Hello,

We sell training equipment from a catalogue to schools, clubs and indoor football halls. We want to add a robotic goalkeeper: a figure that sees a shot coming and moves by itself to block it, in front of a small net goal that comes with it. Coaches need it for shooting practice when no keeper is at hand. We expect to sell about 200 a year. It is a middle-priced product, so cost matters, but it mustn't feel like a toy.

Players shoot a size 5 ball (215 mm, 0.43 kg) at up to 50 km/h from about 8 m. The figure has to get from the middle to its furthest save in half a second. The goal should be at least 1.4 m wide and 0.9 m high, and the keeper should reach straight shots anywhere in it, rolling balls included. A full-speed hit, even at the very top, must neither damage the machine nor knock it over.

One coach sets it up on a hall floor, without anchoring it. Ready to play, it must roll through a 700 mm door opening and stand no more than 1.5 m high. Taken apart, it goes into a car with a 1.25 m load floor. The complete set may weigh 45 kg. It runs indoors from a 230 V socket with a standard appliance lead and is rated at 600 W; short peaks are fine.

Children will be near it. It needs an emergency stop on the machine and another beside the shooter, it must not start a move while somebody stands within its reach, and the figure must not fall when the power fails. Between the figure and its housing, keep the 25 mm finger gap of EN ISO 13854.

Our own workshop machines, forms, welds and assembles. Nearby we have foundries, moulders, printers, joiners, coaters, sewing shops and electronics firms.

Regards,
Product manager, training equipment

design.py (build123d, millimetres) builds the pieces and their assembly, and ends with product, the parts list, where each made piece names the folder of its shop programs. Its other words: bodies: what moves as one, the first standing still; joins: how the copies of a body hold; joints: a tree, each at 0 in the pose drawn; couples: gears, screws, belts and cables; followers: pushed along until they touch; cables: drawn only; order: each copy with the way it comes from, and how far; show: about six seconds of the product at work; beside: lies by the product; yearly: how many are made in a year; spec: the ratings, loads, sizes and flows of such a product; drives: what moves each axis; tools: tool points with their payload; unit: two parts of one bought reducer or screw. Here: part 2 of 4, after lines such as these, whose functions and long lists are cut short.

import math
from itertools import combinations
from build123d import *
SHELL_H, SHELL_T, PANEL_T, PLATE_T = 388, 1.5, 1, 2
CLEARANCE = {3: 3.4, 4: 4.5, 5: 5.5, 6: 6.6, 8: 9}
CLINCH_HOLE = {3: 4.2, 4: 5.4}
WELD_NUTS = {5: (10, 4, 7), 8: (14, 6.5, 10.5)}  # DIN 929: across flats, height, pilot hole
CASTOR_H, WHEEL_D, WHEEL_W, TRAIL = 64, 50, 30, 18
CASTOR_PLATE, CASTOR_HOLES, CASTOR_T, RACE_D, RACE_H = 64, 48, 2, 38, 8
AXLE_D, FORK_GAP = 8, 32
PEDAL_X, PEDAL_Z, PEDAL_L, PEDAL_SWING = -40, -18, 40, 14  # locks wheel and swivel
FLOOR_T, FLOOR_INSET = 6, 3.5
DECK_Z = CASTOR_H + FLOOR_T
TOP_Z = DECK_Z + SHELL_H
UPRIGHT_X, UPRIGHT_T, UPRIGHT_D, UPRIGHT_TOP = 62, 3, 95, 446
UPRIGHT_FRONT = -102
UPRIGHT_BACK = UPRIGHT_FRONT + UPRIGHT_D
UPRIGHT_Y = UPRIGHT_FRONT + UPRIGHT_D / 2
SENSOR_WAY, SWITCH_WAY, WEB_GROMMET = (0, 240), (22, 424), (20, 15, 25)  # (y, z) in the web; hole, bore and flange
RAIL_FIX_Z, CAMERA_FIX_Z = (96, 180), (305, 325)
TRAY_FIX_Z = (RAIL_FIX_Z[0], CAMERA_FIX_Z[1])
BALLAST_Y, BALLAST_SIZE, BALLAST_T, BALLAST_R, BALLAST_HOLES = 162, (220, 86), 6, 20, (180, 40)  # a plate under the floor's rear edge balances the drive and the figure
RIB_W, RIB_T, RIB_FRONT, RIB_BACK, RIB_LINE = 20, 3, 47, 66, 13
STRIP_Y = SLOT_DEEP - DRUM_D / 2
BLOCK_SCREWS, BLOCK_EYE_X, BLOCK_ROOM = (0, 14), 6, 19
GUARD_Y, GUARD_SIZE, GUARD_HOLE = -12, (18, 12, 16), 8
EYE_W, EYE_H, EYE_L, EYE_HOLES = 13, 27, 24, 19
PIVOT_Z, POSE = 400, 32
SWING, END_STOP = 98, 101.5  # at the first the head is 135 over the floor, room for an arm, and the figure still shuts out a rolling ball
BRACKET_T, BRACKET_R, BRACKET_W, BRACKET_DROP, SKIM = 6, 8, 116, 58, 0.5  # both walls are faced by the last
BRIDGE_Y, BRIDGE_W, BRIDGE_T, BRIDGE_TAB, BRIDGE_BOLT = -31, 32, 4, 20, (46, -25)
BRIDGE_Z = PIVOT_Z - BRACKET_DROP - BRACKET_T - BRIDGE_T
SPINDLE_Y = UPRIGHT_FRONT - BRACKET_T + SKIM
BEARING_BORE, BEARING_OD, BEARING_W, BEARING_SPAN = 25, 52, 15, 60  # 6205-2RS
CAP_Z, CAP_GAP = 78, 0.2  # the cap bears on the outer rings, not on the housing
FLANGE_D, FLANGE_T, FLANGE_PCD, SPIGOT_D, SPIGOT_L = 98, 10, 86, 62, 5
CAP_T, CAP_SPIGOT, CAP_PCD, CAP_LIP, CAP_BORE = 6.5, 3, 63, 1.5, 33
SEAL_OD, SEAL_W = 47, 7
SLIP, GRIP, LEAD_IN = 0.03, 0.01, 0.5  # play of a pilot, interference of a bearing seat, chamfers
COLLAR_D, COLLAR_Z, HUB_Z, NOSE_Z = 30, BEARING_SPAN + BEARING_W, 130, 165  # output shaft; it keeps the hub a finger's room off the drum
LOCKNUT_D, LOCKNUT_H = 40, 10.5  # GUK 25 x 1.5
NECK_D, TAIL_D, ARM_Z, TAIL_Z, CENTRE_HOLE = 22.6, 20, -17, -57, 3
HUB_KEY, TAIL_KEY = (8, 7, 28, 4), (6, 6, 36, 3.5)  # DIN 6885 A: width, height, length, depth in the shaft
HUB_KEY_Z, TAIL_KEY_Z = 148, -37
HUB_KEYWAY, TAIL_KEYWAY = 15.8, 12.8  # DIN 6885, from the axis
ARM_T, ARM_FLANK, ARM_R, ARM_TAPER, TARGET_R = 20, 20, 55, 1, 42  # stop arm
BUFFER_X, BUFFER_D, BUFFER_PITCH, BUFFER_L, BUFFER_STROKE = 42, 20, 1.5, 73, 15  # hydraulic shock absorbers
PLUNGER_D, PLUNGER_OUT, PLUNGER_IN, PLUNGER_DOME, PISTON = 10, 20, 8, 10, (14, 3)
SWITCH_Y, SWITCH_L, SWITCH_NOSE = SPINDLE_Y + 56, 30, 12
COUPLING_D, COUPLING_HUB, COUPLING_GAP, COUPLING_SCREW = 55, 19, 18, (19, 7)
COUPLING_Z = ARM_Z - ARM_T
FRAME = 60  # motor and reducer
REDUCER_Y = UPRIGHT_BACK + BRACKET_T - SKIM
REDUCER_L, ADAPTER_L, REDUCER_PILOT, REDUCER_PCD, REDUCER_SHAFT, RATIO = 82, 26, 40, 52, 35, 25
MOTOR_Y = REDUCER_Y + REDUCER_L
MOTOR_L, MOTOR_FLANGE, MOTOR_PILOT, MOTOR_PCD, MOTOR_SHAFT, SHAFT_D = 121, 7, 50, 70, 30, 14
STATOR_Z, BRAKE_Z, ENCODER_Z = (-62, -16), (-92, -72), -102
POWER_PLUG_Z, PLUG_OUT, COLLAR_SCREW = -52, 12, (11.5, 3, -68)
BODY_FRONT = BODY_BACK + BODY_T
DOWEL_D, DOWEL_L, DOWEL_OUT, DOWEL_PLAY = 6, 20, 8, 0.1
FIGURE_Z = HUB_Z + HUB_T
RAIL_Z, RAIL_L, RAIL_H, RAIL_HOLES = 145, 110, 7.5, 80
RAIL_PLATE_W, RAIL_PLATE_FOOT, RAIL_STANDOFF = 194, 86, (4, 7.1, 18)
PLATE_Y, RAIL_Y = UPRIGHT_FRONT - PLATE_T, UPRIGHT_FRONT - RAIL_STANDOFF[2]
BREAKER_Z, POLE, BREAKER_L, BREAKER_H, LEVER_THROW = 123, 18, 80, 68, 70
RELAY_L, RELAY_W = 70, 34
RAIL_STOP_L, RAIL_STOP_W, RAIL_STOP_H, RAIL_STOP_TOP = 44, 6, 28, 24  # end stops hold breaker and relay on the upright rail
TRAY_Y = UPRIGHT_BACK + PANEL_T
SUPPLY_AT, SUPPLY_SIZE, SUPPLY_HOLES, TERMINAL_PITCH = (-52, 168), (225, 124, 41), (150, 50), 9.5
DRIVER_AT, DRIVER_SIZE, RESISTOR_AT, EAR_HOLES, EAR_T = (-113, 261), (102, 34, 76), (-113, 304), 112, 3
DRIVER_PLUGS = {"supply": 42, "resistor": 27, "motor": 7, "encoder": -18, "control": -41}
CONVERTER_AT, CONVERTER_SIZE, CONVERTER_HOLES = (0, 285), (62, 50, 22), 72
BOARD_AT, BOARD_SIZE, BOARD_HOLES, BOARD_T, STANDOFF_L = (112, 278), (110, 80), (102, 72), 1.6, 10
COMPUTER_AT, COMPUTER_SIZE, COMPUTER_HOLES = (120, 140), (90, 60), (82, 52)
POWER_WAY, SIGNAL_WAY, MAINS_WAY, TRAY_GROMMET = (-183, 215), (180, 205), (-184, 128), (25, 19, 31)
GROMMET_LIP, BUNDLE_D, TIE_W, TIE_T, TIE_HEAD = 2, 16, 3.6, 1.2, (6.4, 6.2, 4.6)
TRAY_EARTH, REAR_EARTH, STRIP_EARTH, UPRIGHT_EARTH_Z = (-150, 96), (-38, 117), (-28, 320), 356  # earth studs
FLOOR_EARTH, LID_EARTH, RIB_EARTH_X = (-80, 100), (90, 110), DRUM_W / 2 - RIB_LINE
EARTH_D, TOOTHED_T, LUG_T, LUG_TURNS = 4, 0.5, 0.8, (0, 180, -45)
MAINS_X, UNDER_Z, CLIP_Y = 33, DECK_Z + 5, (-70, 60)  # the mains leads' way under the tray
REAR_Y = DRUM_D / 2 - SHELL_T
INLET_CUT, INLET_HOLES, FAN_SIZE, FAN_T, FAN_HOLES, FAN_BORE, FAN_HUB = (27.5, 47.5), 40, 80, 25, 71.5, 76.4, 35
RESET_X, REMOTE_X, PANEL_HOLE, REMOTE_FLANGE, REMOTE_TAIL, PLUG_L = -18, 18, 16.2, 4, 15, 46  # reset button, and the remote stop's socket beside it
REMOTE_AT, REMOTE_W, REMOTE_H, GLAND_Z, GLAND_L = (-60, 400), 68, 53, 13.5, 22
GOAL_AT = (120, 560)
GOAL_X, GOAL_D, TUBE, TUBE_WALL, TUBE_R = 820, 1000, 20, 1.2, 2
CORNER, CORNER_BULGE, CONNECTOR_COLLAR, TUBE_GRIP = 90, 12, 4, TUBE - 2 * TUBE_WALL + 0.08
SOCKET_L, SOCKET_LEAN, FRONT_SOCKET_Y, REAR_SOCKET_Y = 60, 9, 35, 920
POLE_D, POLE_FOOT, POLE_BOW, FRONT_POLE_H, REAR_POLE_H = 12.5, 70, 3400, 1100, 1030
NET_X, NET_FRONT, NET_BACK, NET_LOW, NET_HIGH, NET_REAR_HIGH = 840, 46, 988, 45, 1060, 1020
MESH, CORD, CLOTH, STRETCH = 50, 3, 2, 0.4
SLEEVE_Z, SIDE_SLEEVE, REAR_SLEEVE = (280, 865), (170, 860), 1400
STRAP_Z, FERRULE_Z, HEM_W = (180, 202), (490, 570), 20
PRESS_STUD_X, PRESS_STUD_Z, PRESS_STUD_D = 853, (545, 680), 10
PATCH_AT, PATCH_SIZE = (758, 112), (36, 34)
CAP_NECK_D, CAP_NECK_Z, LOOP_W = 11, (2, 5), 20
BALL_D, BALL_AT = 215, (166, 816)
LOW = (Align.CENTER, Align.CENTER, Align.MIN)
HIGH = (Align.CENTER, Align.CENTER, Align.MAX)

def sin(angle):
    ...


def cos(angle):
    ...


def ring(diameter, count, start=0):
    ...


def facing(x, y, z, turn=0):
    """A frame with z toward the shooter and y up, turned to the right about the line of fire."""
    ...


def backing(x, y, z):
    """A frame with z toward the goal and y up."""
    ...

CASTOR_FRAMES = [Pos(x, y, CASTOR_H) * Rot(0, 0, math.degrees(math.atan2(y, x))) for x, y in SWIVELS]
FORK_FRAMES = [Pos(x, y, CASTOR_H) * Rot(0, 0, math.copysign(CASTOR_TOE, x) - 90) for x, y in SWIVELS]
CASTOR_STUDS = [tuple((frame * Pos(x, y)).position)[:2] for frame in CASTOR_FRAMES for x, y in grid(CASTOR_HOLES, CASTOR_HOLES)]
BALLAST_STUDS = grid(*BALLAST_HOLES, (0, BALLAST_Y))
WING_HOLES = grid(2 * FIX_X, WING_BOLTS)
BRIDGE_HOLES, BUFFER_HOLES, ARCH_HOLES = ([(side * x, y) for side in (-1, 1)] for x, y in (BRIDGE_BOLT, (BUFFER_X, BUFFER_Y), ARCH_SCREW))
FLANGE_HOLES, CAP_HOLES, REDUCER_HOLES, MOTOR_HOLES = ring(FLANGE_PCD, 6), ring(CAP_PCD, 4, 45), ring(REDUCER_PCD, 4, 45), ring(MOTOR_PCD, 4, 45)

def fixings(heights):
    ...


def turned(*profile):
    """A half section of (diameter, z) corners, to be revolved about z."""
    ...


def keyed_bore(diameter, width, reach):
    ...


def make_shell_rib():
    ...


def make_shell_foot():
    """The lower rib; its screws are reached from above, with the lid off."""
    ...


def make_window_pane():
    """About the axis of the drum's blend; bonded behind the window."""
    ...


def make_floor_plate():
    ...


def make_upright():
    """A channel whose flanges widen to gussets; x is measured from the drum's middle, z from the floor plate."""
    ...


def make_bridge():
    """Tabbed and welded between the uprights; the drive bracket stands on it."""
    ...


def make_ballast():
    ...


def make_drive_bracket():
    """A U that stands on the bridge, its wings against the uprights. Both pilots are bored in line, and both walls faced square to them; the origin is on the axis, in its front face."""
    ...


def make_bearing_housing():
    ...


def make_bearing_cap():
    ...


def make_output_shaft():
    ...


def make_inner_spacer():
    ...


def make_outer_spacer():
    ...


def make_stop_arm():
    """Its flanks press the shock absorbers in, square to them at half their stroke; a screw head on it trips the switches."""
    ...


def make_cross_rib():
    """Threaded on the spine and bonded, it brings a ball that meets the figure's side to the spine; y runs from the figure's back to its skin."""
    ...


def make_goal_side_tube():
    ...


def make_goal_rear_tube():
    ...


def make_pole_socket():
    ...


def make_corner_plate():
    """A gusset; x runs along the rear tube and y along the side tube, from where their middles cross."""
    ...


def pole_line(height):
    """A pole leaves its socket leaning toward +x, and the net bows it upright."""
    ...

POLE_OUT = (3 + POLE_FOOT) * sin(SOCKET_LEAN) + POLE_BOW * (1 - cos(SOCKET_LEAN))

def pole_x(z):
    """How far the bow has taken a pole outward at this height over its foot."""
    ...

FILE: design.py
def pole_band(height, span, wall, stretch=0):
    """A sleeve round a pole, between two heights over the floor."""
    line = pole_line(height).trim(*[(z - POLE_Z) / height for z in span])
    with BuildPart() as band:
        with BuildSketch(Plane(line @ 0, z_dir=line % 0)):
            Circle(POLE_D / 2 + wall)
            Circle((POLE_D - stretch) / 2, mode=Mode.SUBTRACT)
        sweep(path=line)
    return band.part


def make_pole(height):
    line = pole_line(height)
    with BuildPart() as pole:
        with BuildSketch(Plane(line @ 0, z_dir=line % 0)):
            Circle(POLE_D / 2)
        sweep(path=line)
    return pole.part


def make_pole_cap():
    with BuildPart() as cap:
        revolve(turned((POLE_D, -30), (15, -30), (15, 0), *[(CAP_NECK_D, z) for z in CAP_NECK_Z], (15, 7), (15, 9), (0, 10), (0, 0), (POLE_D, 0)), Axis.Z)
    return cap.part


def make_pole_insert():
    with BuildPart() as insert:
        with BuildSketch():
            RectangleRounded(TUBE, TUBE, TUBE_R)
        extrude(amount=4)
        with BuildSketch():
            RectangleRounded(TUBE_GRIP, TUBE_GRIP, 1)
        extrude(amount=-45)
        Hole(POLE_D / 2)
    return insert.part


def make_tube_connector():
    with BuildPart() as connector:
        with BuildSketch():
            RectangleRounded(TUBE_GRIP, TUBE_GRIP, 1)
        extrude(amount=50, both=True)
        with BuildSketch():
            RectangleRounded(TUBE, TUBE, TUBE_R)
        extrude(amount=CONNECTOR_COLLAR / 2, both=True)
    return connector.part


def make_tube_plug():
    with BuildPart() as plug:
        with BuildSketch():
            RectangleRounded(TUBE, TUBE, TUBE_R)
        extrude(amount=3)
        fillet(plug.edges().group_by(Axis.Z)[-1], 1.2)
        with BuildSketch():
            RectangleRounded(TUBE_GRIP, TUBE_GRIP, 1)
            Rectangle(TUBE - 6, TUBE - 6, mode=Mode.SUBTRACT)
        extrude(amount=-11)
    return plug.part


def net_panel(width, left, right):
    """Square mesh, width wide, and left and right high at its two ends."""
    columns, rows = round(width / MESH), round(left / MESH)

    def knot(i, j, dx, dy):
        x = CORD / 2 + (width - CORD) * i / columns
        return x + dx * CORD / 2, CORD / 2 + (left + (right - left) * x / width - CORD) * j / rows + dy * CORD / 2

    cells = [Wire.make_polygon([knot(i, j, 1, 1), knot(i + 1, j, -1, 1), knot(i + 1, j + 1, -1, -1), knot(i, j + 1, 1, -1)]) for i in range(columns) for j in range(rows)]
    with BuildPart() as panel:
        extrude(Face(Wire.make_polygon([(0, 0), (width, 0), (width, right), (0, left)]), cells), CORD, dir=(0, 0, 1), clean=False)
    return panel.part


ROOF_SLOPE = math.degrees(math.atan2(NET_HIGH - NET_REAR_HIGH, NET_BACK - NET_FRONT))
POLE_Z = PLATE_T + TUBE


def make_net_front_binding():
    """Top tape, edge tapes with their press studs, foot flaps and the sleeves on the front poles."""
    top, low, high = GOAL_X + POLE_OUT, *SLEEVE_Z
    edge = [(GOAL_X + pole_x(z - POLE_Z), z) for z in (high, 600, 500, 400, low)]
    with BuildPart() as binding:
        with BuildSketch(Plane.XZ.offset(-NET_FRONT)):
            Polygon((0, NET_HIGH - 6), (NET_X - 200, NET_HIGH - 4), (NET_X - 12, NET_HIGH - 2), (NET_X - 2, high), (NET_X - 2, 420), (NET_X - 12, low), (NET_X - 66, 112),
                    (NET_X - 105, 106), (GOAL_X - 24, 30), (GOAL_X - 18, 80), (GOAL_X - 8, 92), (GOAL_X - 8, 98), (NET_X - 54, 102), (NET_X + 4, low), *edge[::-1],
                    (NET_X + 12, high), (NET_X + 4, NET_HIGH + 12), (top, FRONT_POLE_H + POLE_Z - 24), (top, FRONT_POLE_H + POLE_Z - 16), (NET_X - 8, NET_HIGH + 20), (NET_X - 200, NET_HIGH + 9), (0, NET_HIGH + 4), align=None)
            with Locations((GOAL_X + pole_x(STRAP_Z[0]) - 8, sum(STRAP_Z) / 2)):
                Rectangle(64, 14, rotation=-25)
        extrude(amount=CLOTH, dir=(0, -1, 0))
        with Locations(*[facing(PRESS_STUD_X, NET_FRONT - CLOTH, z) for z in PRESS_STUD_Z]):
            Cone(PRESS_STUD_D / 2, PRESS_STUD_D / 3, CLOTH, align=LOW)
        with Locations((GOAL_X, FRONT_SOCKET_Y, POLE_Z)):
            add([pole_band(FRONT_POLE_H, span, 3.5, STRETCH) for span in (SLEEVE_Z, STRAP_Z)])
        mirror(about=Plane.YZ)
    return binding.part


def make_net_roof_tape():
    with BuildPart() as tape:
        Box(CLOTH, NET_BACK - NET_FRONT - 8, 22, align=(Align.CENTER, Align.CENTER, Align.MAX))
    return tape.part


def make_net_rear_tape():
    with BuildPart() as tape:
        with BuildSketch():
            Rectangle(2 * NET_X, 22, align=(Align.CENTER, Align.MAX))
            Rectangle(340, 80, align=(Align.CENTER, Align.MAX))
        extrude(amount=CLOTH)
    return tape.part


def make_net_corner_tape():
    """The hem that arches over a corner of the ground frame."""
    with BuildPart() as tape:
        with BuildSketch():
            SlotArc(SagittaArc((-63, 0), (63, 0), 30, mode=Mode.PRIVATE), 12)
        extrude(amount=CLOTH)
    return tape.part


def make_net_loop():
    """Elastic webbing that hangs a rear corner of the net from the neck of its pole's cap; the origin is on the pole's top."""
    reach, drop = NET_BACK + CORD - REAR_SOCKET_Y - POLE_OUT, POLE_Z + PLATE_T + REAR_POLE_H - NET_REAR_HIGH + MESH
    with BuildPart() as loop:
        with BuildSketch(Plane.XY.offset(CAP_NECK_Z[0])):
            Circle(LOOP_W / 2)
            Rectangle(reach, LOOP_W, align=(Align.MIN, Align.CENTER))
            Circle((CAP_NECK_D - STRETCH) / 2, mode=Mode.SUBTRACT)
        extrude(amount=CLOTH)
        with Locations((reach, 0, CAP_NECK_Z[0] + CLOTH)):
            Box(CLOTH, LOOP_W, drop, align=(Align.MIN, Align.CENTER, Align.MAX))
    return loop.part


def make_net_patch():
    with BuildPart() as patch:
        with BuildSketch():
            RectangleRounded(*PATCH_SIZE, 3)
        extrude(amount=CLOTH)
    return patch.part


def make_ground_sleeve(length, reach):
    """A hem round a ground tube, with a flap that rises to the mesh, reach to the side of the tube's middle."""
    rise = NET_LOW - PLATE_T - TUBE / 2
    with BuildPart() as sleeve:
        with BuildSketch():
            RectangleRounded(TUBE + 2 * CLOTH, TUBE + 2 * CLOTH, TUBE_R + CLOTH)
            Polygon((-TUBE / 2, TUBE / 2), (TUBE / 2, TUBE / 2), (reach + CORD, rise - CLOTH), (reach + CORD, rise), (reach, rise), align=None)
            RectangleRounded(TUBE, TUBE, TUBE_R, mode=Mode.SUBTRACT)
        extrude(amount=length / 2, both=True)
        with BuildSketch(Plane.XY.offset(-length / 2), Plane.XY.offset(length / 2 - HEM_W)):  # a stitched band at each end, which stops short of the floor
            with Locations((0, CLOTH / 2)):
                RectangleRounded(TUBE + 3 * CLOTH, TUBE + 2 * CLOTH, TUBE_R + CLOTH)
            RectangleRounded(TUBE, TUBE, TUBE_R, mode=Mode.SUBTRACT)
        extrude(amount=HEM_W)
    return sleeve.part


def make_ball():
    """Twelve pentagons and twenty hexagons."""
    golden = (1 + math.sqrt(5)) / 2
    tips = [Vector(*(p[k:] + p[:k])) for p in [(0, a, b * golden) for a in (-1, 1) for b in (-1, 1)] for k in range(3)]
    near = lambda a, b: abs((a - b).length - 2) < 0.01
    panels = [[a + (b - a) / 3 for b in tips if near(a, b)] for a in tips]
    panels += [[a + (b - a) / 3 for a in three for b in three if near(a, b)] for three in combinations(tips, 3) if all(near(a, b) for a, b in combinations(three, 2))]
    prisms = []
    for corners in panels:
        middle = sum(corners, Vector()) / len(corners)
        plane = Plane(middle * 58, x_dir=corners[0] - middle, z_dir=middle)
        with BuildPart() as prism:
            with BuildSketch(plane):
                RegularPolygon((corners[0] - middle).length * 63, len(corners))
            extrude(amount=30)
        prisms.append(prism.part)
    with BuildPart() as ball:
        Sphere(BALL_D / 2, rotation=(20, 30, 0))
        add(prisms, mode=Mode.INTERSECT)
        Sphere(BALL_D / 2 - 1, rotation=(20, 30, 0))
    return ball.part


# ======== Standard parts

CAP_HEADS = {3: (5.5, 3, 2.5), 4: (7, 4, 3), 5: (8.5, 5, 4), 6: (10, 6, 5), 8: (13, 8, 6)}  # ISO 4762: head, height, key
BUTTON_HEADS = {3: (5.7, 1.65, 2), 4: (7.6, 2.2, 2.5)}  # ISO 7380
SUNK_HEADS = {3: (6.72, 1.86, 2), 4: (8.96, 2.48, 2.5)}  # ISO 10642
WASHER_8 = (8.4, 16, 1.6)  # ISO 7089
CLINCH_NUTS = {3: (6.3, 1.5), 4: (7.9, 2)}


def socket_screw(size, length, head, top, key):
    with BuildPart() as screw:
        revolve(turned((0, -length), (0.8 * size, -length), (size, 0.1 * size - length), *head, (0, top)), Axis.Z)
        with BuildSketch(Plane.XY.offset(top)):
            RegularPolygon(key / 2, 6, major_radius=False)
        extrude(amount=-0.4 * size, mode=Mode.SUBTRACT)
    return screw.part


def make_cap_screw(size, length):
    d, h, key = CAP_HEADS[size]
    return socket_screw(size, length, [(size, 0), (d, 0), (d, 0.9 * h), (0.9 * d, h)], h, key)


def make_button_screw(size, length):
    d, h, key = BUTTON_HEADS[size]
    return socket_screw(size, length, [(size, 0), (d, 0), (d, 0.15 * h), (0.9 * d, 0.4 * h), (0.45 * d, h)], h, key)


def make_sunk_screw(size, length):
    d, h, key = SUNK_HEADS[size]
    return socket_screw(size, length, [(size, -h), (d, 0)], 0, key)


def make_tapping_screw():
    with BuildPart() as screw:
        revolve(turned((0, -9.5), (0.6, -9.5), (2.9, -7.2), (2.9, 0), (5.5, 0), (5.5, 1.4), (3.6, 2.4), (0, 2.4)), Axis.Z)
    return screw.part


def hexagon(flats, height, bore=0):
    with BuildPart() as nut:
        with BuildSketch():
            RegularPolygon(flats / 2, 6, major_radius=False)
        extrude(amount=height)
        if bore:
            Hole(bore / 2)
    return nut.part


def make_flange_nut():
    with BuildPart() as nut:
        add(hexagon(10, 6))
        revolve(turned((0, 0), (14.2, 0), (14.2, 1.1), (9.6, 2.1), (0, 2.1)), Axis.Z)
        Hole(6 / 2)
    return nut.part


def make_weld_nut(size):
    flats, height, pilot = WELD_NUTS[size]
    with BuildPart() as nut:
        add(hexagon(flats, height))
        Cylinder((pilot - 0.1) / 2, size / 10, align=HIGH)
        Hole(size / 2)
    return nut.part


def make_ring(bore, outside, height):
    with BuildPart() as ring_:
        Cylinder(outside / 2, height, align=LOW)
        Hole(bore / 2)
    return ring_.part


def make_clinch_nut(size):
    d, h = CLINCH_NUTS[size]
    with BuildPart() as nut:
        revolve(turned((size, -0.9), (CLINCH_HOLE[size], -0.9), (CLINCH_HOLE[size], 0), (d, 0), (d, h), (size, h)), Axis.Z)
    return nut.part


def make_pin(diameter, length):
    with BuildPart() as pin:
        Cylinder(diameter / 2, length, align=LOW)
        chamfer(pin.edges().group_by(Axis.Z)[-1], diameter / 10)
    return pin.part


def make_key(width, height, length, _):
    with BuildPart() as key:
        with BuildSketch():
            SlotOverall(length, width)
        extrude(amount=height)
        chamfer(key.edges().group_by(Axis.Z)[0] + key.edges().group_by(Axis.Z)[-1], 0.3)
    return key.part


def make_locknut():
    with BuildPart() as nut:
        revolve(turned((BEARING_BORE, 0), (33, 0), (LOCKNUT_D, 2), (LOCKNUT_D, 7), (35, 7.5), (33, LOCKNUT_H), (BEARING_BORE, LOCKNUT_H)), Axis.Z)
        with PolarLocations(LOCKNUT_D / 2, 4):
            Box(4, 5, LOCKNUT_H, align=LOW, mode=Mode.SUBTRACT)
    return nut.part


def make_shaft_seal():
    with BuildPart() as seal:
        revolve(turned((SEAL_OD, 0), (SEAL_OD, SEAL_W), (43, SEAL_W), (43, 2), (34, 2), (34, 6.5), (33, 6.5), (COLLAR_D, 5), (33, 2), (33, 0)), Axis.Z)
    return seal.part


def make_grommet(hole, bore, flange, sheet):
    with BuildPart() as grommet:
        with Locations((0, 0, GROMMET_LIP / 2), (0, 0, -sheet - GROMMET_LIP / 2)):
            Cylinder(flange / 2, GROMMET_LIP)
        fillet(grommet.edges(), 0.4 * GROMMET_LIP)
        Cylinder(hole / 2, sheet, align=HIGH)
        Hole(bore / 2)
        fillet(grommet.edges().filter_by(Plane.XY).group_by(SortBy.RADIUS)[0], 0.2 * GROMMET_LIP)
    return grommet.part


def make_cable_tie():
    """Round a bundle that runs along y; its tail is cut flush."""
    inside, outside, head = BUNDLE_D / 2, BUNDLE_D / 2 + TIE_T, TIE_HEAD[2]
    with BuildPart() as tie:
        with Locations((-inside - TIE_T / 2, 0, -inside - head / 2)):
            Box(*TIE_HEAD)
            fillet(tie.edges().filter_by(Axis.Z), TIE_HEAD[0] / 5)
            fillet(tie.faces().sort_by(Axis.Z)[0].edges(), TIE_T / 3)
            Box(2 * TIE_T, TIE_W + 0.6, head, mode=Mode.SUBTRACT)
            Box(TIE_T, TIE_W, head)
        with BuildSketch(Plane.XZ):
            for radius, mode in ((outside, Mode.ADD), (inside, Mode.SUBTRACT)):
                Circle(radius, mode=mode)
                Rectangle(radius, radius, align=Align.MAX, mode=mode)
        extrude(amount=TIE_W / 2, both=True)
    return tie.part


def make_cable_clip():
    with BuildPart() as clip:
        with BuildSketch():
            RectangleRounded(20, 20, 2)
        extrude(amount=2)
        with BuildSketch(Plane.XZ.offset(-4)):
            with Locations((0, UNDER_Z - DECK_Z)):
                RectangleRounded(13, 7, 2.5)
                SlotOverall(10, 3.5, mode=Mode.SUBTRACT)
        extrude(amount=8)
    return clip.part


def make_ring_terminal():
    with BuildPart() as terminal:
        with BuildSketch():
            Circle(4.25)
            Rectangle(8, 3.4, align=(Align.MIN, Align.CENTER))
            Circle(2.15, mode=Mode.SUBTRACT)
        extrude(amount=LUG_T)
        with Locations(Location((7, 0, 2.4), (0, 90, 0))):
            Cylinder(2.3, 11, align=LOW)
    return terminal.part


# ======== Castor: the plate's top is z = 0, and the wheel trails toward -x

AXLE_Z = WHEEL_D / 2 - CASTOR_H
CROWN_Z = -CASTOR_T - RACE_H


def make_castor_plate():
    with BuildPart() as plate:
        with BuildSketch():
            RectangleRounded(CASTOR_PLATE, CASTOR_PLATE, 6)
            with GridLocations(CASTOR_HOLES, CASTOR_HOLES, 2, 2):
                Circle(CLEARANCE[6] / 2, mode=Mode.SUBTRACT)
        extrude(amount=-CASTOR_T)
        pin = CROWN_Z - CASTOR_T - 0.1
        revolve(turned((0, -CASTOR_T), (RACE_D - 8, -CASTOR_T), (RACE_D, -CASTOR_T - 2), (RACE_D, CROWN_Z + 1.5), (RACE_D - 4, CROWN_Z), (10, CROWN_Z), (10, pin), (14, pin), (12, pin - 1.5), (0, pin - 1.5)), Axis.Z)
    return plate.part


def make_castor_fork():
    with BuildPart() as fork:
        with BuildSketch(Plane.XZ):
            with Locations((-TRAIL, AXLE_Z)):
                Circle(9)
            with Locations((0, CROWN_Z)):
                Rectangle(RACE_D + 4, 20, align=(Align.CENTER, Align.MAX))
            with Locations((PEDAL_X, PEDAL_Z)):
                Circle(5)
            make_hull()
        extrude(amount=FORK_GAP / 2 + CASTOR_T, both=True)
        fillet(fork.edges().filter_by(Axis.Z).group_by(Axis.X)[-1], 8)
        with BuildSketch(Plane.XY.offset(CROWN_Z - CASTOR_T)):
            with Locations((RACE_D / 2 + 2 - CASTOR_T, 0)):
                RectangleRounded(2 * WHEEL_D, FORK_GAP, 8 - CASTOR_T, align=(Align.MAX, Align.CENTER))
        extrude(amount=-CASTOR_H, mode=Mode.SUBTRACT)
        with Locations((-RACE_D / 2 - 2, 0, CROWN_Z)):
            Box(WHEEL_D, FORK_GAP, 10, align=(Align.MAX, Align.CENTER, Align.CENTER), mode=Mode.SUBTRACT)
        Cylinder(5.1, -2 * (CROWN_Z - CASTOR_T), mode=Mode.SUBTRACT)
        with Locations(Location((-TRAIL, 0, AXLE_Z), (90, 0, 0))):
            Cylinder(AXLE_D / 2, FORK_GAP + 2)
        with Locations(*[Location((-TRAIL, side * (FORK_GAP / 2 + CASTOR_T), AXLE_Z), (-90 * side, 0, 0)) for side in (-1, 1)]):
            add(hexagon(11, 3.5))
        with Locations(Location((PEDAL_X, 0, PEDAL_Z), (90, 0, 0))):
            Cylinder(2, FORK_GAP + 2 * CASTOR_T + 2)
    return fork.part


def make_castor_wheel():
    with BuildPart() as wheel:
        hub, half = FORK_GAP / 2 - 0.2, WHEEL_W / 2
        side = [(AXLE_D + 0.2, hub), (14, hub), (14, half - 3), (WHEEL_D - 14, half - 3), (WHEEL_D - 12, half), (WHEEL_D, half)]
        revolve(turned(*side, *[(d, -z) for d, z in side[::-1]]), Axis.Z)
        fillet(wheel.edges().filter_by(GeomType.CIRCLE).group_by(SortBy.RADIUS)[-1], 2.5)
    return wheel.part


def make_castor_pedal():
    with BuildPart() as pedal:
        with BuildSketch():
            Circle(3.6)
            Polygon((0, 2), (-PEDAL_L, 0), (-PEDAL_L, -2), (-11, -1.5), (-4.6, -11), (-2.6, -10), (-4, -3), align=None)
            Circle(2.1, mode=Mode.SUBTRACT)
        extrude(amount=FORK_GAP / 2 - 0.4, both=True)
    return pedal.part


# ======== Drive units; z = 0 is the mounting face, and the shaft points to +z

def motor_section(corner):
    with BuildSketch() as section:
        RectangleRounded(FRAME, FRAME, 4)
        if corner:
            with GridLocations(FRAME, FRAME, 2, 2):
                RectangleRounded(corner, corner, 4, mode=Mode.SUBTRACT)
    return section.sketch


def make_reducer_case():
    with BuildPart() as case:
        Cylinder(FRAME / 2, REDUCER_L - ADAPTER_L, align=HIGH)
        Cylinder((REDUCER_PILOT - SLIP) / 2, 3, align=LOW)
        with BuildSketch(Plane.XY.offset(-REDUCER_L)):
            add(motor_section(0))
        extrude(amount=ADAPTER_L)
        revolve(turned((0, 3), (17.1, 3), (17.1, -18), (46, -18), (46, -54), (17.1, -54), (17.1, -60), (36, -60), (36, 4 - REDUCER_L), (MOTOR_PILOT, 4 - REDUCER_L), (MOTOR_PILOT, -REDUCER_L), (0, -REDUCER_L)), Axis.Z, mode=Mode.SUBTRACT)
        with Locations(*REDUCER_HOLES):
            Cylinder(5 / 2, 10, align=HIGH, mode=Mode.SUBTRACT)
        with Locations(*[(x, y, -REDUCER_L) for x, y in MOTOR_HOLES]):
            Cylinder(5 / 2, 12, align=LOW, mode=Mode.SUBTRACT)
        with Locations(backing(*COLLAR_SCREW)):  # the way to the collar's screw
            Cylinder(4, FRAME, align=LOW, mode=Mode.SUBTRACT)
    return case.part


def make_reducer_output():
    """The planet carrier and the keyed shaft."""
    with BuildPart() as carrier:
        revolve(turned((0, REDUCER_SHAFT), (SHAFT_D - 1, REDUCER_SHAFT), (SHAFT_D, REDUCER_SHAFT - 0.5), (SHAFT_D, 5), (17, 5), (17, -18.1), (44, -18.1), (44, -24), (0, -24)), Axis.Z)
        with Locations(*[(x, y, -24) for x, y in ring(27, 3)]):
            Cylinder(8.9, 12, align=HIGH)
        with Locations(Location((0, SHAFT_D / 2 - 3, REDUCER_SHAFT - 15), (-90, 0, 90))):
            add(make_key(5, 5, 25, 3))
    return carrier.part


def make_reducer_input():
    """The sun shaft and the collar that clamps the motor's shaft."""
    with BuildPart() as sun:
        revolve(turned((0, -24.5), (8.8, -24.5), (8.8, -37), (44, -37), (44, -53.9), (17, -53.9), (17, -60.1), (32, -60.1), (32, -76), (SHAFT_D, -76), (SHAFT_D, MOTOR_SHAFT + 1 - REDUCER_L), (0, MOTOR_SHAFT + 1 - REDUCER_L)), Axis.Z)
        add(slit_and_screw(4, *COLLAR_SCREW), mode=Mode.SUBTRACT)
    return sun.part


def make_motor_housing():
    with BuildPart() as housing:
        extrude(motor_section(0), -MOTOR_FLANGE)
        extrude(motor_section(21), ENCODER_Z)
        Cylinder((MOTOR_PILOT - SLIP) / 2, 3, align=LOW)
        with Locations((-FRAME / 2, 0, POWER_PLUG_Z), (FRAME / 2, 0, sum(BRAKE_Z) / 2)):  # keyed plugs of the phases and the brake
            Box(2 * PLUG_OUT, 16, 20)
        revolve(turned((0, 3), (15.1, 3), (15.1, -10), (52, -10), (52, -66), (15.1, -66), (15.1, BRAKE_Z[1]), (52, BRAKE_Z[1]), (52, -96), (15.1, -96), (15.1, ENCODER_Z), (0, ENCODER_Z)), Axis.Z, mode=Mode.SUBTRACT)
        with Locations(*MOTOR_HOLES):
            Hole(CLEARANCE[5] / 2)
    return housing.part


def make_motor_stator():
    low, high = STATOR_Z
    with BuildPart() as stator:
        revolve(turned((30, low), (34, low), (34, low - 3), (46, low - 3), (46, low), (52, low), (52, high), (46, high), (46, high + 4), (34, high + 4), (34, high), (30, high)), Axis.Z)
        with Locations((0, 0, low)), PolarLocations(15, 12):
            Box(3, 2, high - low, align=LOW, mode=Mode.SUBTRACT)
    return stator.part


def make_motor_rotor():
    low, high = STATOR_Z
    with BuildPart() as rotor:
        revolve(turned((0, MOTOR_SHAFT), (SHAFT_D, MOTOR_SHAFT), (SHAFT_D, 4), (15, 4), (15, high + 5.9), (20, high + 5.9), (20, high), (29, high), (29, low), (20, low), (20, low - 3.9), (15, low - 3.9),
                       (15, ENCODER_Z - 3), (30, ENCODER_Z - 3), (30, ENCODER_Z - 4), (0, ENCODER_Z - 4)), Axis.Z)
    return rotor.part


def make_motor_brake():
    low, high = BRAKE_Z
    with BuildPart() as brake:
        revolve(turned((15.2, high), (50, high), (50, high - 12), (44, high - 12), (44, high - 13), (50, high - 13), (50, high - 15), (42, high - 15), (42, low + 2), (50, low + 2), (50, low), (15.2, low)), Axis.Z)
    return brake.part


def make_motor_encoder():
    with BuildPart() as encoder:
        with BuildSketch(Plane.XY.offset(ENCODER_Z)):
            add(motor_section(21))
        extrude(amount=-MOTOR_L - ENCODER_Z)
        with Locations((-FRAME / 2, 0, ENCODER_Z - 8)):
            Box(2 * PLUG_OUT, 14, 12)
        with Locations((0, 0, ENCODER_Z)):
            Cylinder(22, 12, align=HIGH, mode=Mode.SUBTRACT)
    return encoder.part


def slit_and_screw(size, across, seat, z):
    """What is cut from a clamping collar: a slit toward the screw, which stands along y with its head's seat at y = seat."""
    with BuildPart() as room:
        with Locations(Location((across, seat, z), (-90, 0, 0))):
            Cylinder(CAP_HEADS[size][0] / 2 + 0.5, FRAME, align=LOW)
            Cylinder(CLEARANCE[size] / 2, seat, align=HIGH)
            Cylinder(size / 2, FRAME, align=HIGH)
        with Locations((across, 0, z)):
            Box(2 * abs(across), 1.5, COUPLING_HUB)
    return room.part


def make_coupling_hub(bore, key, reach, side):
    """A clamping hub below z = 0, with four jaws above it."""
    with BuildPart() as hub:
        Cylinder(COUPLING_D / 2, COUPLING_HUB, align=HIGH)
        with BuildSketch():
            Circle(COUPLING_D / 2)
            Circle(17, mode=Mode.SUBTRACT)
            with PolarLocations(21, 4, 22.5):
                Rectangle(14, 9, mode=Mode.INTERSECT)
        extrude(amount=COUPLING_GAP - 2)
        extrude(keyed_bore(bore, key, reach), -COUPLING_HUB, mode=Mode.SUBTRACT)
        add(slit_and_screw(6, side * COUPLING_SCREW[0], COUPLING_SCREW[1], -COUPLING_HUB / 2), mode=Mode.SUBTRACT)
    return hub.part


def make_coupling_spider():
    with BuildPart() as spider:
        with BuildSketch():
            Circle(COUPLING_D / 2 - 0.5)
            Circle(13.5, mode=Mode.SUBTRACT)
            with PolarLocations(23.5, 8, 22.5):
                Rectangle(14.2, 9, mode=Mode.SUBTRACT)
        extrude(amount=COUPLING_GAP / 2 - 2, both=True)
    return spider.part


def make_shock_absorber():
    """Threaded all along; z = 0 is its nose."""
    bore, room, floor = PLUNGER_D + 0.1, PISTON[0] + 0.1, -PLUNGER_IN - BUFFER_STROKE
    with BuildPart() as absorber:
        revolve(turned((bore, 0), (BUFFER_D - 2, 0), (BUFFER_D, -1), (BUFFER_D, 1 - BUFFER_L), (BUFFER_D - 2, -BUFFER_L), (0, -BUFFER_L), (0, floor), (room, floor),
                       (room, PISTON[1] - PLUNGER_IN), (bore, PISTON[1] - PLUNGER_IN)), Axis.Z)
        with Locations((0, 0, -BUFFER_L)), GridLocations(BUFFER_D + 2, 0, 2, 1):  # spanner flats
            Box(4, BUFFER_D, 6, align=LOW, mode=Mode.SUBTRACT)
    return absorber.part


def make_shock_absorber_plunger():
    with BuildPart() as plunger:
        with BuildSketch(Plane.XZ):
            with BuildLine():
                rod, piston, rim = PLUNGER_D / 2, PISTON[0] / 2, PLUNGER_OUT - PLUNGER_DOME + math.sqrt(PLUNGER_DOME ** 2 - PLUNGER_D ** 2 / 4)
                Polyline((0, PLUNGER_OUT), (0, -PLUNGER_IN), (piston, -PLUNGER_IN), (piston, PISTON[1] - PLUNGER_IN), (rod, PISTON[1] - PLUNGER_IN), (rod, rim))
                TangentArc((0, PLUNGER_OUT), (rod, rim), tangent=(1, 0))
            make_face()
        revolve(axis=Axis.Z)
    return plunger.part

# ======== Electrical units; z = 0 is the face that they are mounted on

def make_proximity_switch():
    with BuildPart() as switch:
        Cylinder(8 / 2, SWITCH_NOSE, align=LOW)
        Cylinder(8 / 2, SWITCH_L - SWITCH_NOSE, align=HIGH)
    return switch.part


def make_eye():
    """A camera or ranging head."""
    with BuildPart() as eye:
        Box(EYE_W, EYE_H, EYE_L, align=LOW)
        chamfer(eye.edges().filter_by(Axis.Z), 1)
        with BuildSketch(Plane.XY.offset(EYE_L)):
            RectangleRounded(EYE_W - 3, EYE_H - 6, 1.5)
            SlotOverall(15, 7, rotation=90, mode=Mode.SUBTRACT)
        extrude(amount=-1, mode=Mode.SUBTRACT)
        with Locations((0, EYE_H / 2 + 1, EYE_L - 4)):  # indicator lamp
            Box(3, 2, 4)
        Cylinder(3.5, 6, align=HIGH)  # the plug
        with GridLocations(0, EYE_HOLES, 1, 2):
            Cylinder(3 / 2, 6, align=LOW, mode=Mode.SUBTRACT)
    return eye.part


def make_guard_sensor():
    """A radar that looks outward, along x, through its block's nylon; its lamp faces the block's opening, and its socket reaches into the drum."""
    with BuildPart() as sensor:
        with Locations((BLOCK_ROOM, 0, 0)):
            Box(*GUARD_SIZE, align=(Align.MAX, Align.CENTER, Align.CENTER))
        Cylinder(3.2, 10, rotation=(0, 90, 0))
    return sensor.part


def make_din_rail():
    with BuildPart() as rail:
        with BuildSketch(Plane.XZ):  # EN 60715, 35 x 7.5
            half = [(13.5, 0), (13.5, RAIL_H - 1), (17.5, RAIL_H - 1), (17.5, RAIL_H), (12.5, RAIL_H), (12.5, 1)]
            Polygon(*half, *[(-x, z) for x, z in half[::-1]], align=None)
        extrude(amount=RAIL_L / 2, both=True)
        with GridLocations(0, RAIL_HOLES, 1, 2):
            Hole(CLEARANCE[4] / 2)
    return rail.part


def rail_claws(width):
    with BuildPart() as room:
        with BuildSketch(Plane.XZ):
            half = [(17.6, RAIL_H), (17.6, RAIL_H - 1.05), (16.8, RAIL_H - 1.05), (17.8, 0)]
            Polygon(*half, *[(-x, z) for x, z in half[::-1]], align=None)
        extrude(amount=width, both=True)
    return room.part


def make_rail_end_stop():
    with BuildPart() as stop:
        with BuildSketch(Plane.XZ):
            half = [(RAIL_STOP_L / 2, 3), (RAIL_STOP_L / 2, 2 * RAIL_H), (RAIL_STOP_TOP / 2, RAIL_H + RAIL_STOP_H)]
            Polygon(*half, *[(-x, z) for x, z in half[::-1]], align=None)
        extrude(amount=RAIL_STOP_W / 2, both=True)
        add(rail_claws(RAIL_STOP_W), mode=Mode.SUBTRACT)
    return stop.part


def make_breaker():
    nose, top = 45 / 2, RAIL_H + BREAKER_H
    with BuildPart() as breaker:
        with BuildSketch(Plane.XZ):
            half = [(BREAKER_L / 2, 3), (BREAKER_L / 2, top - 24), (nose + 3, top - 20), (nose, top - 18), (nose, top)]
            Polygon(*half, *[(-x, z) for x, z in half[::-1]], align=None)
        extrude(amount=1.5 * POLE, both=True)
        with Locations(*[Location((0, k * POLE, top - 4), (90, 0, 0)) for k in (-1, 0, 1)]):
            Cylinder(8, POLE - 1)
            Cylinder(8.4, 10, mode=Mode.SUBTRACT)
        with Locations((0, 0, top)), GridLocations(0, POLE, 1, 2):  # seams between the poles
            Box(BREAKER_L, 0.5, 1, mode=Mode.SUBTRACT)
        with Locations((0, 0, top - 30)), GridLocations(BREAKER_L - 15, POLE, 2, 3):  # terminal screws
            Cylinder(3.5, 15, align=LOW, mode=Mode.SUBTRACT)
        add(rail_claws(2 * POLE), mode=Mode.SUBTRACT)
    return breaker.part


def make_breaker_lever():
    with BuildPart() as lever:
        with BuildSketch(*[Plane.XZ.offset(k * POLE) for k in (-1, 0, 1)]):
            Circle(8.3)
            Rectangle(5, 16, align=(Align.CENTER, Align.MIN))
        extrude(amount=4.8, both=True)
        with Locations((0, 0, 15)):  # tie bar
            Box(7, 3 * POLE - 2, 7)
        with Locations((0, 0, 22.5)):  # dished for the fingertip
            Cylinder(5, 3 * POLE, rotation=(90, 0, 0), mode=Mode.SUBTRACT)
    return lever.part


def make_relay_socket():
    with BuildPart() as socket:
        with Locations((0, 0, 3)):
            Box(RELAY_L, RELAY_W, 27, align=LOW)
        with Locations((0, 0, 24)), GridLocations(RELAY_L - 14, 14, 2, 2):
            Cylinder(3.2, 6, align=LOW, mode=Mode.SUBTRACT)
        add(rail_claws(RELAY_W), mode=Mode.SUBTRACT)
        with BuildSketch(Plane.XY.offset(30)):  # the clip over the relay
            with GridLocations(22, RELAY_W - 3, 2, 2):
                Rectangle(2, 2)
        extrude(amount=38)
        with Locations((0, 0, 66)):
            with GridLocations(22, 0, 2, 1):
                Box(2, RELAY_W - 1, 2, align=LOW)
            with Locations((0, 9, 0)):
                Box(22, 3, 2, align=LOW)
    return socket.part


def make_relay():
    with BuildPart() as relay:
        Box(36, RELAY_W - 6, 36, align=LOW)
        fillet(relay.edges().group_by(Axis.Z)[-1].filter_by(Axis.X), 4)
    return relay.part


def terminal_y(k):
    return 3 - SUPPLY_SIZE[1] / 2 + (k + 0.5) * TERMINAL_PITCH


def make_supply():
    length, width, height = SUPPLY_SIZE
    with BuildPart() as supply:
        Box(length, width, height, align=LOW)
        with Locations((length / 2, 0, 1.5)):
            Box(34, width, height, align=LOW, mode=Mode.SUBTRACT)
        with Locations((length / 2 - 9.5, terminal_y(4), 0)):
            Box(15, 9 * TERMINAL_PITCH, height - 13, align=LOW)
            with GridLocations(0, TERMINAL_PITCH, 1, 10):
                Box(15, 1.5, height - 5, align=LOW)
            with GridLocations(0, TERMINAL_PITCH, 1, 9):
                Cylinder(3.3, height - 10.5, align=LOW)
        with BuildSketch(Plane.XY.offset(height)):
            with Locations((26, 0)), GridLocations(8, 36, 15, 3):
                SlotOverall(30, 4, rotation=90)
            with Locations((38 - length / 2, 0)):
                for r in (30, 23, 16):
                    Circle(r)
                    Circle(r - 4, mode=Mode.SUBTRACT)
        extrude(amount=-1, mode=Mode.SUBTRACT)
        with GridLocations(*SUPPLY_HOLES, 2, 2):  # a screw may enter 4 at most
            Cylinder(4 / 2, 4, align=LOW, mode=Mode.SUBTRACT)
    return supply.part


def mounting_ears(span, width):
    with BuildPart() as ears:
        with BuildSketch():
            RectangleRounded(span + 8, width, 3)
            with GridLocations(span, 0, 2, 1):
                Circle(CLEARANCE[3] / 2, mode=Mode.SUBTRACT)
        extrude(amount=EAR_T)
    return ears.part


def make_driver():
    length, width, height = DRIVER_SIZE
    with BuildPart() as driver:
        add(mounting_ears(EAR_HOLES, width))
        Box(length, width, height, align=LOW)
        with Locations((0, width / 2, height / 2)), GridLocations(8, 0, 12, 1):  # cooling fins
            Box(5, 14, height - 12, mode=Mode.SUBTRACT)
    return driver.part


def make_driver_plugs():
    with BuildPart() as plugs:
        Box(DRIVER_SIZE[0] - 4, 14, 2, align=LOW)
        with Locations(*[(x, 0) for x in DRIVER_PLUGS.values()]):
            Box(13, 12, 10, align=LOW)
    return plugs.part


def make_resistor():
    with BuildPart() as resistor:
        add(mounting_ears(EAR_HOLES, 24))
        Box(EAR_HOLES - 12, 24, 20, align=LOW)
        with Locations((0, 0, 20)), GridLocations(0, 16, 1, 2):
            Box(EAR_HOLES, 3, 6, mode=Mode.SUBTRACT)
    return resistor.part


def make_converter():
    length, width, height = CONVERTER_SIZE
    with BuildPart() as converter:
        add(mounting_ears(CONVERTER_HOLES, 20))
        Box(length, width, height, align=LOW)
        with Locations((0, 0, height)):
            with GridLocations(6, 0, 5, 1):
                Box(3, width, 8, mode=Mode.SUBTRACT)
            with GridLocations(44, 0, 2, 1):
                Box(10, 12, 6, align=LOW)
    return converter.part


def make_computer():
    with BuildPart() as computer:
        with BuildSketch():
            RectangleRounded(*COMPUTER_SIZE, 3)
            with GridLocations(*COMPUTER_HOLES, 2, 2):
                Circle(3.2 / 2, mode=Mode.SUBTRACT)
        extrude(amount=BOARD_T)
        with Locations((-35, 0, 0)), GridLocations(0, 13, 1, 3):  # USB sockets
            Box(14, 7, 15, align=LOW)
        with Locations((14, 24, 0)):
            Box(26, 5, 10, align=LOW)
    return computer.part


def make_computer_sink():
    with BuildPart() as sink:
        Box(40, 36, 14, align=LOW)
        with Locations((0, 0, 4)), GridLocations(5, 0, 7, 1):
            Box(3, 36, 10, align=LOW, mode=Mode.SUBTRACT)
    return sink.part


def make_inlet():
    with BuildPart() as inlet:
        with BuildSketch():
            RectangleRounded(31, 51.5, 2)
            SlotCenterToCenter(INLET_HOLES, 10)
        extrude(amount=3)
        with BuildSketch():
            RectangleRounded(INLET_CUT[0] - 0.4, INLET_CUT[1] - 0.4, 2.3)
        extrude(amount=-24)
        with BuildSketch(Plane.XY.offset(3)):  # IEC 60320 C14
            Polygon((-12.3, -21.8), (12.3, -21.8), (12.3, -10.2), (7.3, -5.2), (-7.3, -5.2), (-12.3, -10.2), align=None)
            with Locations((-7, -15.5), (7, -15.5), (0, -11.5)):
                Rectangle(2, 4, mode=Mode.SUBTRACT)
        extrude(amount=-16.5, mode=Mode.SUBTRACT)
        with BuildSketch(Plane.XY.offset(3)):  # fuse drawer and the rocker's well
            Rectangle(24, 8)
            Rectangle(23, 7, mode=Mode.SUBTRACT)
            with Locations((0, 14)):
                Rectangle(19.2, 13)
        extrude(amount=-4, mode=Mode.SUBTRACT)
        with Locations((-4, 14, -24), (4, 14, -24), (0, -11.5, -24)):
            Box(0.8, 4.8, 8, align=HIGH)
        with Locations((0, 0, 3)), GridLocations(INLET_HOLES, 0, 2, 1):
            CounterSinkHole(CLEARANCE[3] / 2, 6.8 / 2, counter_sink_angle=90)
    return inlet.part


def make_inlet_rocker():
    with BuildPart() as rocker:
        with BuildSketch(Plane.XZ):
            Polygon((-9.4, -1), (9.4, -1), (9.4, 3.6), (0, 3.6), (-9.4, 6.6), align=None)
        extrude(amount=6.3, both=True)
    return rocker.part


def make_fan_frame():
    with BuildPart() as frame:
        with BuildSketch(Plane.XY, Plane.XY.offset(FAN_T - 4)):
            RectangleRounded(FAN_SIZE, FAN_SIZE, 3.5)
        extrude(amount=4)
        Cylinder(FAN_SIZE / 2 - 0.2, FAN_T, align=LOW)
        Hole(FAN_BORE / 2)
        Cylinder(FAN_HUB / 2, 3, align=LOW)
        Box(FAN_BORE + 1, 4, 3, align=LOW)
        Box(4, FAN_BORE + 1, 3, align=LOW)
        with GridLocations(FAN_HOLES, FAN_HOLES, 2, 2):
            Cylinder(3.8, FAN_T, align=LOW)
            Hole(4.3 / 2)
    return frame.part


def make_fan_rotor():
    with BuildPart() as rotor:
        with Locations((0, 0, 14)), PolarLocations(26, 7):
            Box(21, 22, 1.2, rotation=(45, 0, 0))
        with Locations((0, 0, 3)):
            Cylinder(FAN_HUB / 2 + 0.5, FAN_T - 3.5, align=LOW)
            Cylinder(FAN_BORE / 2 - 1, FAN_T, align=LOW, mode=Mode.INTERSECT)
    return rotor.part


def make_stop_body():
    with BuildPart() as body:
        revolve(turned((0, -13), (22, -13), (22, 0), (29.5, 0), (29.5, 10), (27.5, 11), (18.3, 11), (18.3, 5), (0, 5)), Axis.Z)
    return body.part


def make_stop_head():
    with BuildPart() as head:
        revolve(turned((0, 10), (18, 10), (18, 20), (40, 20), (40, 39), (0, 39)), Axis.Z)
        fillet(head.edges().group_by(Axis.Z)[-1], 9)
    return head.part


def make_stop_contacts():
    with BuildPart() as contacts:
        Box(29.5, 29.5, 6, align=HIGH)
        with Locations((0, 0, -6)), GridLocations(10, 0, 2, 1):
            Box(9.7, 38, 28, align=HIGH)
    return contacts.part


def make_reset_button():
    with BuildPart() as button:
        revolve(turned((0, -26), (14, -26), (14, -15), (16, -15), (16, 0), (18, 0), (18, 1.2), (16.4, 2), (12.4, 2), (12.4, 1), (12, 1), (12, 2.3), (0, 2.3)), Axis.Z)
        with Locations((0, 0, -26)), GridLocations(4, 0, 3, 1):
            Box(0.5, 2.8, 7, align=HIGH)
    return button.part


def make_remote_socket():
    with BuildPart() as socket:  # IEC 61076-2-101: M12, A-coded
        revolve(turned((0, -REMOTE_TAIL), (16, -REMOTE_TAIL), (16, 0), (20, 0), (20, REMOTE_FLANGE), (12, REMOTE_FLANGE), (12, -7), (0, -7)), Axis.Z)
    return socket.part


def make_remote_plug():
    with BuildPart() as plug:
        revolve(turned((0, -8.5), (12, -8.5), (12, 0), (20, 0), (20, 12), (17, 12), (17, 14), (20, 14), (20, 34), (15, 36), (12, PLUG_L), (0, PLUG_L)), Axis.Z)
    return plug.part


def make_remote_stop_box():
    """With the collar of its button, and a gland toward +x."""
    with BuildPart() as box:
        with BuildSketch():
            RectangleRounded(REMOTE_W, REMOTE_W, 5)
        extrude(amount=REMOTE_H)
        fillet(box.edges().group_by(Axis.Z)[-1], 2)
        with Locations((0, 0, REMOTE_H)):
            add(make_stop_body())
        with Locations(Location((REMOTE_W / 2, 0, GLAND_Z), (0, 90, 0))):
            add(hexagon(22, 5))
            Cone(10, 7, GLAND_L, align=LOW)
    return box.part


# ======== Places

SPINDLE = facing(0, SPINDLE_Y, PIVOT_Z)
SHAFT = facing(0, SPINDLE_Y, PIVOT_Z, POSE)
FIGURE = SHAFT * Pos(0, 0, FIGURE_Z)
BALL = FIGURE * Pos(*BALL_AT, BODY_FRONT + BALL_D / 2 + 3)
REDUCER, MOTOR = facing(0, REDUCER_Y, PIVOT_Z), facing(0, MOTOR_Y, PIVOT_Z)
ARCH = facing(0, SWITCH_Y, PIVOT_Z)
BREAKER = facing(0, RAIL_Y, BREAKER_Z)
LEVER = BREAKER * Pos(0, 0, RAIL_H + BREAKER_H - 4) * Rot(0, LEVER_THROW / 2, 0)
GOAL, REMOTE = Pos(*GOAL_AT), Pos(*REMOTE_AT)
FLIP = Rot(180, 0, 0)
UPRIGHTS = [Pos(0, UPRIGHT_Y, DECK_Z) * Rot(0, 0, turn) for turn in (180, 0)]
SOCKETS = [GOAL * Pos(side * GOAL_X, FRONT_SOCKET_Y, POLE_Z) * Rot(0, 0, 90 - 90 * side) for side in (-1, 1)]
SOCKETS += [GOAL * Pos(side * GOAL_X, REAR_SOCKET_Y, POLE_Z + PLATE_T) * Rot(0, 0, 90) for side in (-1, 1)]
LEAN = Rot(0, SOCKET_LEAN, 0)
REAR_TUBES = GOAL * Pos(0, GOAL_D - TUBE / 2, PLATE_T + TUBE / 2) * Rot(0, 90, 0) * Rot(0, 0, 90)
# The drive bracket's screws, each with the thickness that it passes through
BRACKET_BOLTS = [(facing(x, SPINDLE_Y, PIVOT_Z + z), BRACKET_T - SKIM + UPRIGHT_T) for x, z in WING_HOLES] + [(Pos(x, y, PIVOT_Z - BRACKET_DROP), BRACKET_T + BRIDGE_T) for x, y in BRIDGE_HOLES]
SMALL_NUT_FRAMES = [backing(x, UPRIGHT_FRONT + UPRIGHT_T, z) for x, z in fixings(RAIL_FIX_Z + CAMERA_FIX_Z)] + [facing(x, UPRIGHT_BACK - UPRIGHT_T, z) for x, z in fixings(TRAY_FIX_Z)]
WEBS = [place * Location(Plane.YZ.offset(UPRIGHT_X + UPRIGHT_T)) * Pos(0, -DECK_Z) for place in UPRIGHTS]  # on the outer faces, y from the floor
# Each touchable sheet has an earth stud of its own: where it stands, the sheet's thickness, and how many leads it takes
EARTHS = {"Rear panel-1": (facing(REAR_EARTH[0], REAR_Y - PANEL_T, REAR_EARTH[1], 90), PANEL_T, 2),
          "Floor plate-1": (Pos(*FLOOR_EARTH, DECK_Z) * Rot(0, 0, 90), FLOOR_T, 2),
          "Electronics tray-1": (backing(TRAY_EARTH[0], TRAY_Y, TRAY_EARTH[1]), PANEL_T, 3),
          **{f"Upright-{k}": (web * Pos(0, UPRIGHT_EARTH_Z), UPRIGHT_T, 2) for k, web in enumerate(WEBS, 1)},
          "Centre strip-1": (backing(STRIP_EARTH[0], STRIP_Y + PANEL_T, STRIP_EARTH[1]) * Rot(0, 0, 90), PANEL_T, 1),
          **{f"Shell rib-{k}": (Rot(0, 0, turn) * Pos(-RIB_EARTH_X, 0, TOP_Z - RIB_T) * FLIP, RIB_T, 1) for k, turn in ((1, 0), (2, 180))},
          "Lid-1": (Pos(*LID_EARTH, TOP_Z) * FLIP, PLATE_T, 1)}
LUGS = [(sheet, k) for sheet, (_, _, leads) in EARTHS.items() for k in range(leads)]
# Each shock absorber is screwed in so far that its plunger bottoms with the figure at the end stop
ARM_LEAN = END_STOP - 90 - ARM_TAPER
BUFFER_Z = PIVOT_Z - (ARM_FLANK + PLUNGER_DOME + BUFFER_X * sin(ARM_LEAN)) / cos(ARM_LEAN) + PLUNGER_DOME + BUFFER_STROKE - PLUNGER_OUT
BUFFERS = [Pos(x, y, BUFFER_Z) for x, y in BUFFER_HOLES]


def on_tray(at, up=0):
    return backing(at[0], TRAY_Y + up, at[1])


def on_rear(x, z, out=0):
    return backing(x, REAR_Y + out, z)


def lug_frame(sheet, k):
    return EARTHS[sheet][0] * Pos(0, 0, k * LUG_T) * Rot(0, 0, LUG_TURNS[k])


def corner_frames(z):
    """The right gusset lies face up; the left one is the same piece turned over."""
    y = GOAL_D - TUBE / 2
    return [GOAL * Pos(-GOAL_X, y, z + PLATE_T) * FLIP, GOAL * Pos(GOAL_X, y, z) * Rot(0, 0, 180)]


def rib_frames(z):
    return [Pos(0, 0, z + RIB_T) * Rot(0, 180, 0), Pos(0, 0, z)]


def keyway_frame(key, z, diameter):
    return SHAFT * Location(Plane((0, diameter / 2 - key[3], z), x_dir=(0, 0, 1), z_dir=(0, 1, 0)))


if __name__ == "__main__":
    rib, shell_foot, pane, upright, rail_stop = make_shell_rib(), make_shell_foot(), make_window_pane(), make_upright(), make_rail_end_stop()
    castor_plate, fork, wheel, pedal = make_castor_plate(), make_castor_fork(), make_castor_wheel(), make_castor_pedal()
    castor_stud, ballast_stud, flange_nut, buffer_nut, switch_nut = make_pin(6, 14), make_pin(6, 20), make_flange_nut(), hexagon(27, 6, BUFFER_D), hexagon(13, 3, 8)
    weld_nut_5, weld_nut_8, washer_8, cable_clip, cable_tie = make_weld_nut(5), make_weld_nut(8), make_ring(*WASHER_8), make_cable_clip(), make_cable_tie()
    inner_ring, outer_ring = make_ring(BEARING_BORE, 33.6, BEARING_W), make_ring(34, BEARING_OD, BEARING_W)
    clinch_3, clinch_4, standoff, rail_standoff = make_clinch_nut(3), make_clinch_nut(4), make_ring(3, CLINCH_HOLE[3], STANDOFF_L), make_ring(*RAIL_STANDOFF)
    m3x6, m4x6, m4x30 = make_cap_screw(3, 6), make_cap_screw(4, 6), make_button_screw(4, 30)
    m5x10, m5x12, m5x16, m6x16, m6x20, m8x20 = (make_cap_screw(*size) for size in ((5, 10), (5, 12), (5, 16), (6, 16), (6, 20), (8, 20)))
    button_4x4, button_4x6, button_4x8 = (make_button_screw(4, length) for length in (4, 6, 8))
    sunk_3x6, sunk_4x16, tapping, nut_4, dowel = make_sunk_screw(3, 6), make_sunk_screw(4, 16), make_tapping_screw(), hexagon(7, 3.2, 4), make_pin(DOWEL_D, DOWEL_L)
    absorber, plunger, switch, eye, guard = make_shock_absorber(), make_shock_absorber_plunger(), make_proximity_switch(), make_eye(), make_guard_sensor()
    tray_grommet, web_grommet, cross_rib, stop_head = make_grommet(*TRAY_GROMMET, PANEL_T), make_grommet(*WEB_GROMMET, UPRIGHT_T), make_cross_rib(), make_stop_head()
    terminal, earth_stud, toothed_washer = make_ring_terminal(), make_pin(EARTH_D, 12), make_ring(4.3, 8, TOOTHED_T)
    side_tube, socket, insert, plug, pole_cap = make_goal_side_tube(), make_pole_socket(), make_pole_insert(), make_tube_plug(), make_pole_cap()
    rear_tube, corner_plate, front_pole, rear_pole = make_goal_rear_tube(), make_corner_plate(), make_pole(FRONT_POLE_H), make_pole(REAR_POLE_H)
    net_depth, ferrule, corner_tape = NET_BACK - NET_FRONT, pole_band(REAR_POLE_H, FERRULE_Z, 0.8), make_net_corner_tape()
    net_side, roof_tape = net_panel(net_depth, NET_HIGH - NET_LOW, NET_REAR_HIGH - NET_LOW), make_net_roof_tape()
    side_sleeve, net_loop, net_patch = make_ground_sleeve(SIDE_SLEEVE[1] - SIDE_SLEEVE[0], NET_X - GOAL_X), make_net_loop(), make_net_patch()
    roof = GOAL * Pos(0, NET_FRONT, NET_HIGH) * Rot(-ROOF_SLOPE, 0, 0)
    assembly = Compound(children=[
        Pos(0, 0, CASTOR_H) * make_floor_plate(),  # Floor plate-1
        *[place * upright for place in UPRIGHTS],  # Upright
        Pos(0, BRIDGE_Y, BRIDGE_Z) * make_bridge(),  # Bridge-1
        *[place * Pos(0, 0, -grip) * FLIP * weld_nut_8 for place, grip in BRACKET_BOLTS],  # Weld nut
        *[place * weld_nut_5 for place in SMALL_NUT_FRAMES],  # Small weld nut
        *[WEBS[k] * Pos(*at) * web_grommet for k, at in ((0, SENSOR_WAY), (1, SENSOR_WAY), (1, SWITCH_WAY))],  # Web grommet
        Pos(0, BALLAST_Y, CASTOR_H - BALLAST_T) * make_ballast(),  # Ballast-1
        *[Pos(x, y, DECK_Z) * FLIP * ballast_stud for x, y in BALLAST_STUDS],  # Ballast stud
        *[Pos(x, y, CASTOR_H - BALLAST_T) * FLIP * flange_nut for x, y in BALLAST_STUDS],  # Ballast nut
        *[place * castor_plate for place in CASTOR_FRAMES],  # Castor plate
        *[place * fork for place in FORK_FRAMES],  # Castor fork
        *[place * facing(-TRAIL, 0, AXLE_Z) * wheel for place in FORK_FRAMES],  # Castor wheel
        *[place * facing(PEDAL_X, 0, PEDAL_Z) * pedal for place in FORK_FRAMES],  # Castor pedal
        *[Pos(x, y, DECK_Z) * FLIP * castor_stud for x, y in CASTOR_STUDS],  # Castor stud
        *[Pos(x, y, CASTOR_H - CASTOR_T) * FLIP * flange_nut for x, y in CASTOR_STUDS],  # Castor nut
        *[Pos(MAINS_X, y, DECK_Z) * cable_clip for y in CLIP_Y],  # Cable clip
        Pos(0, SPINDLE_Y, PIVOT_Z) * make_drive_bracket(),  # Drive bracket-1
        *[place * washer_8 for place, _ in BRACKET_BOLTS],  # Bracket washer
        *[place * Pos(0, 0, WASHER_8[2]) * m8x20 for place, _ in BRACKET_BOLTS],  # Bracket screw
        SPINDLE * make_bearing_housing(),  # Bearing housing-1
        *[SPINDLE * Pos(x, y, FLANGE_T) * m6x16 for x, y in FLANGE_HOLES],  # Housing screw
        SPINDLE * Pos(0, 0, CAP_Z) * make_bearing_cap(),  # Bearing cap-1
        *[SPINDLE * Pos(x, y, CAP_Z + CAP_T) * sunk_4x16 for x, y in CAP_HOLES],  # Cap screw
        SPINDLE * Pos(0, 0, CAP_Z + CAP_T - CAP_LIP) * FLIP * make_shaft_seal(),  # Shaft seal-1
        *[SPINDLE * Pos(0, 0, z) * outer_ring for z in (0, BEARING_SPAN)],  # Bearing outer ring
        *[SHAFT * Pos(0, 0, z) * inner_ring for z in (0, BEARING_SPAN)],  # Bearing inner ring
        SHAFT * make_output_shaft(),  # Output shaft-1
        SHAFT * Pos(0, 0, BEARING_W) * make_inner_spacer(),  # Inner spacer-1
        SPINDLE * Pos(0, 0, BEARING_W) * make_outer_spacer(),  # Outer spacer-1
        SHAFT * FLIP * make_locknut(),  # Locknut-1
        keyway_frame(HUB_KEY, HUB_KEY_Z, BEARING_BORE) * make_key(*HUB_KEY),  # Hub key-1
        keyway_frame(TAIL_KEY, TAIL_KEY_Z, TAIL_D) * make_key(*TAIL_KEY),  # Coupling key-1
        SHAFT * Pos(0, 0, COUPLING_Z) * make_stop_arm(),  # Stop arm-1
        SHAFT * Pos(0, TARGET_R, COUPLING_Z) * FLIP * make_cap_screw(6, 12),  # Switch target-1
        SHAFT * Pos(0, 0, COUPLING_Z - COUPLING_HUB) * Rot(0, 180, 0) * make_coupling_hub(TAIL_D, TAIL_KEY[0], TAIL_KEYWAY, -1),  # Coupling shaft hub-1
        SHAFT * Pos(0, 0, COUPLING_Z - COUPLING_HUB - COUPLING_GAP / 2) * make_coupling_spider(),  # Coupling spider-1
        SHAFT * Pos(0, 0, COUPLING_Z - COUPLING_HUB - COUPLING_GAP) * make_coupling_hub(SHAFT_D, 5, 9.3, 1),  # Coupling reducer hub-1
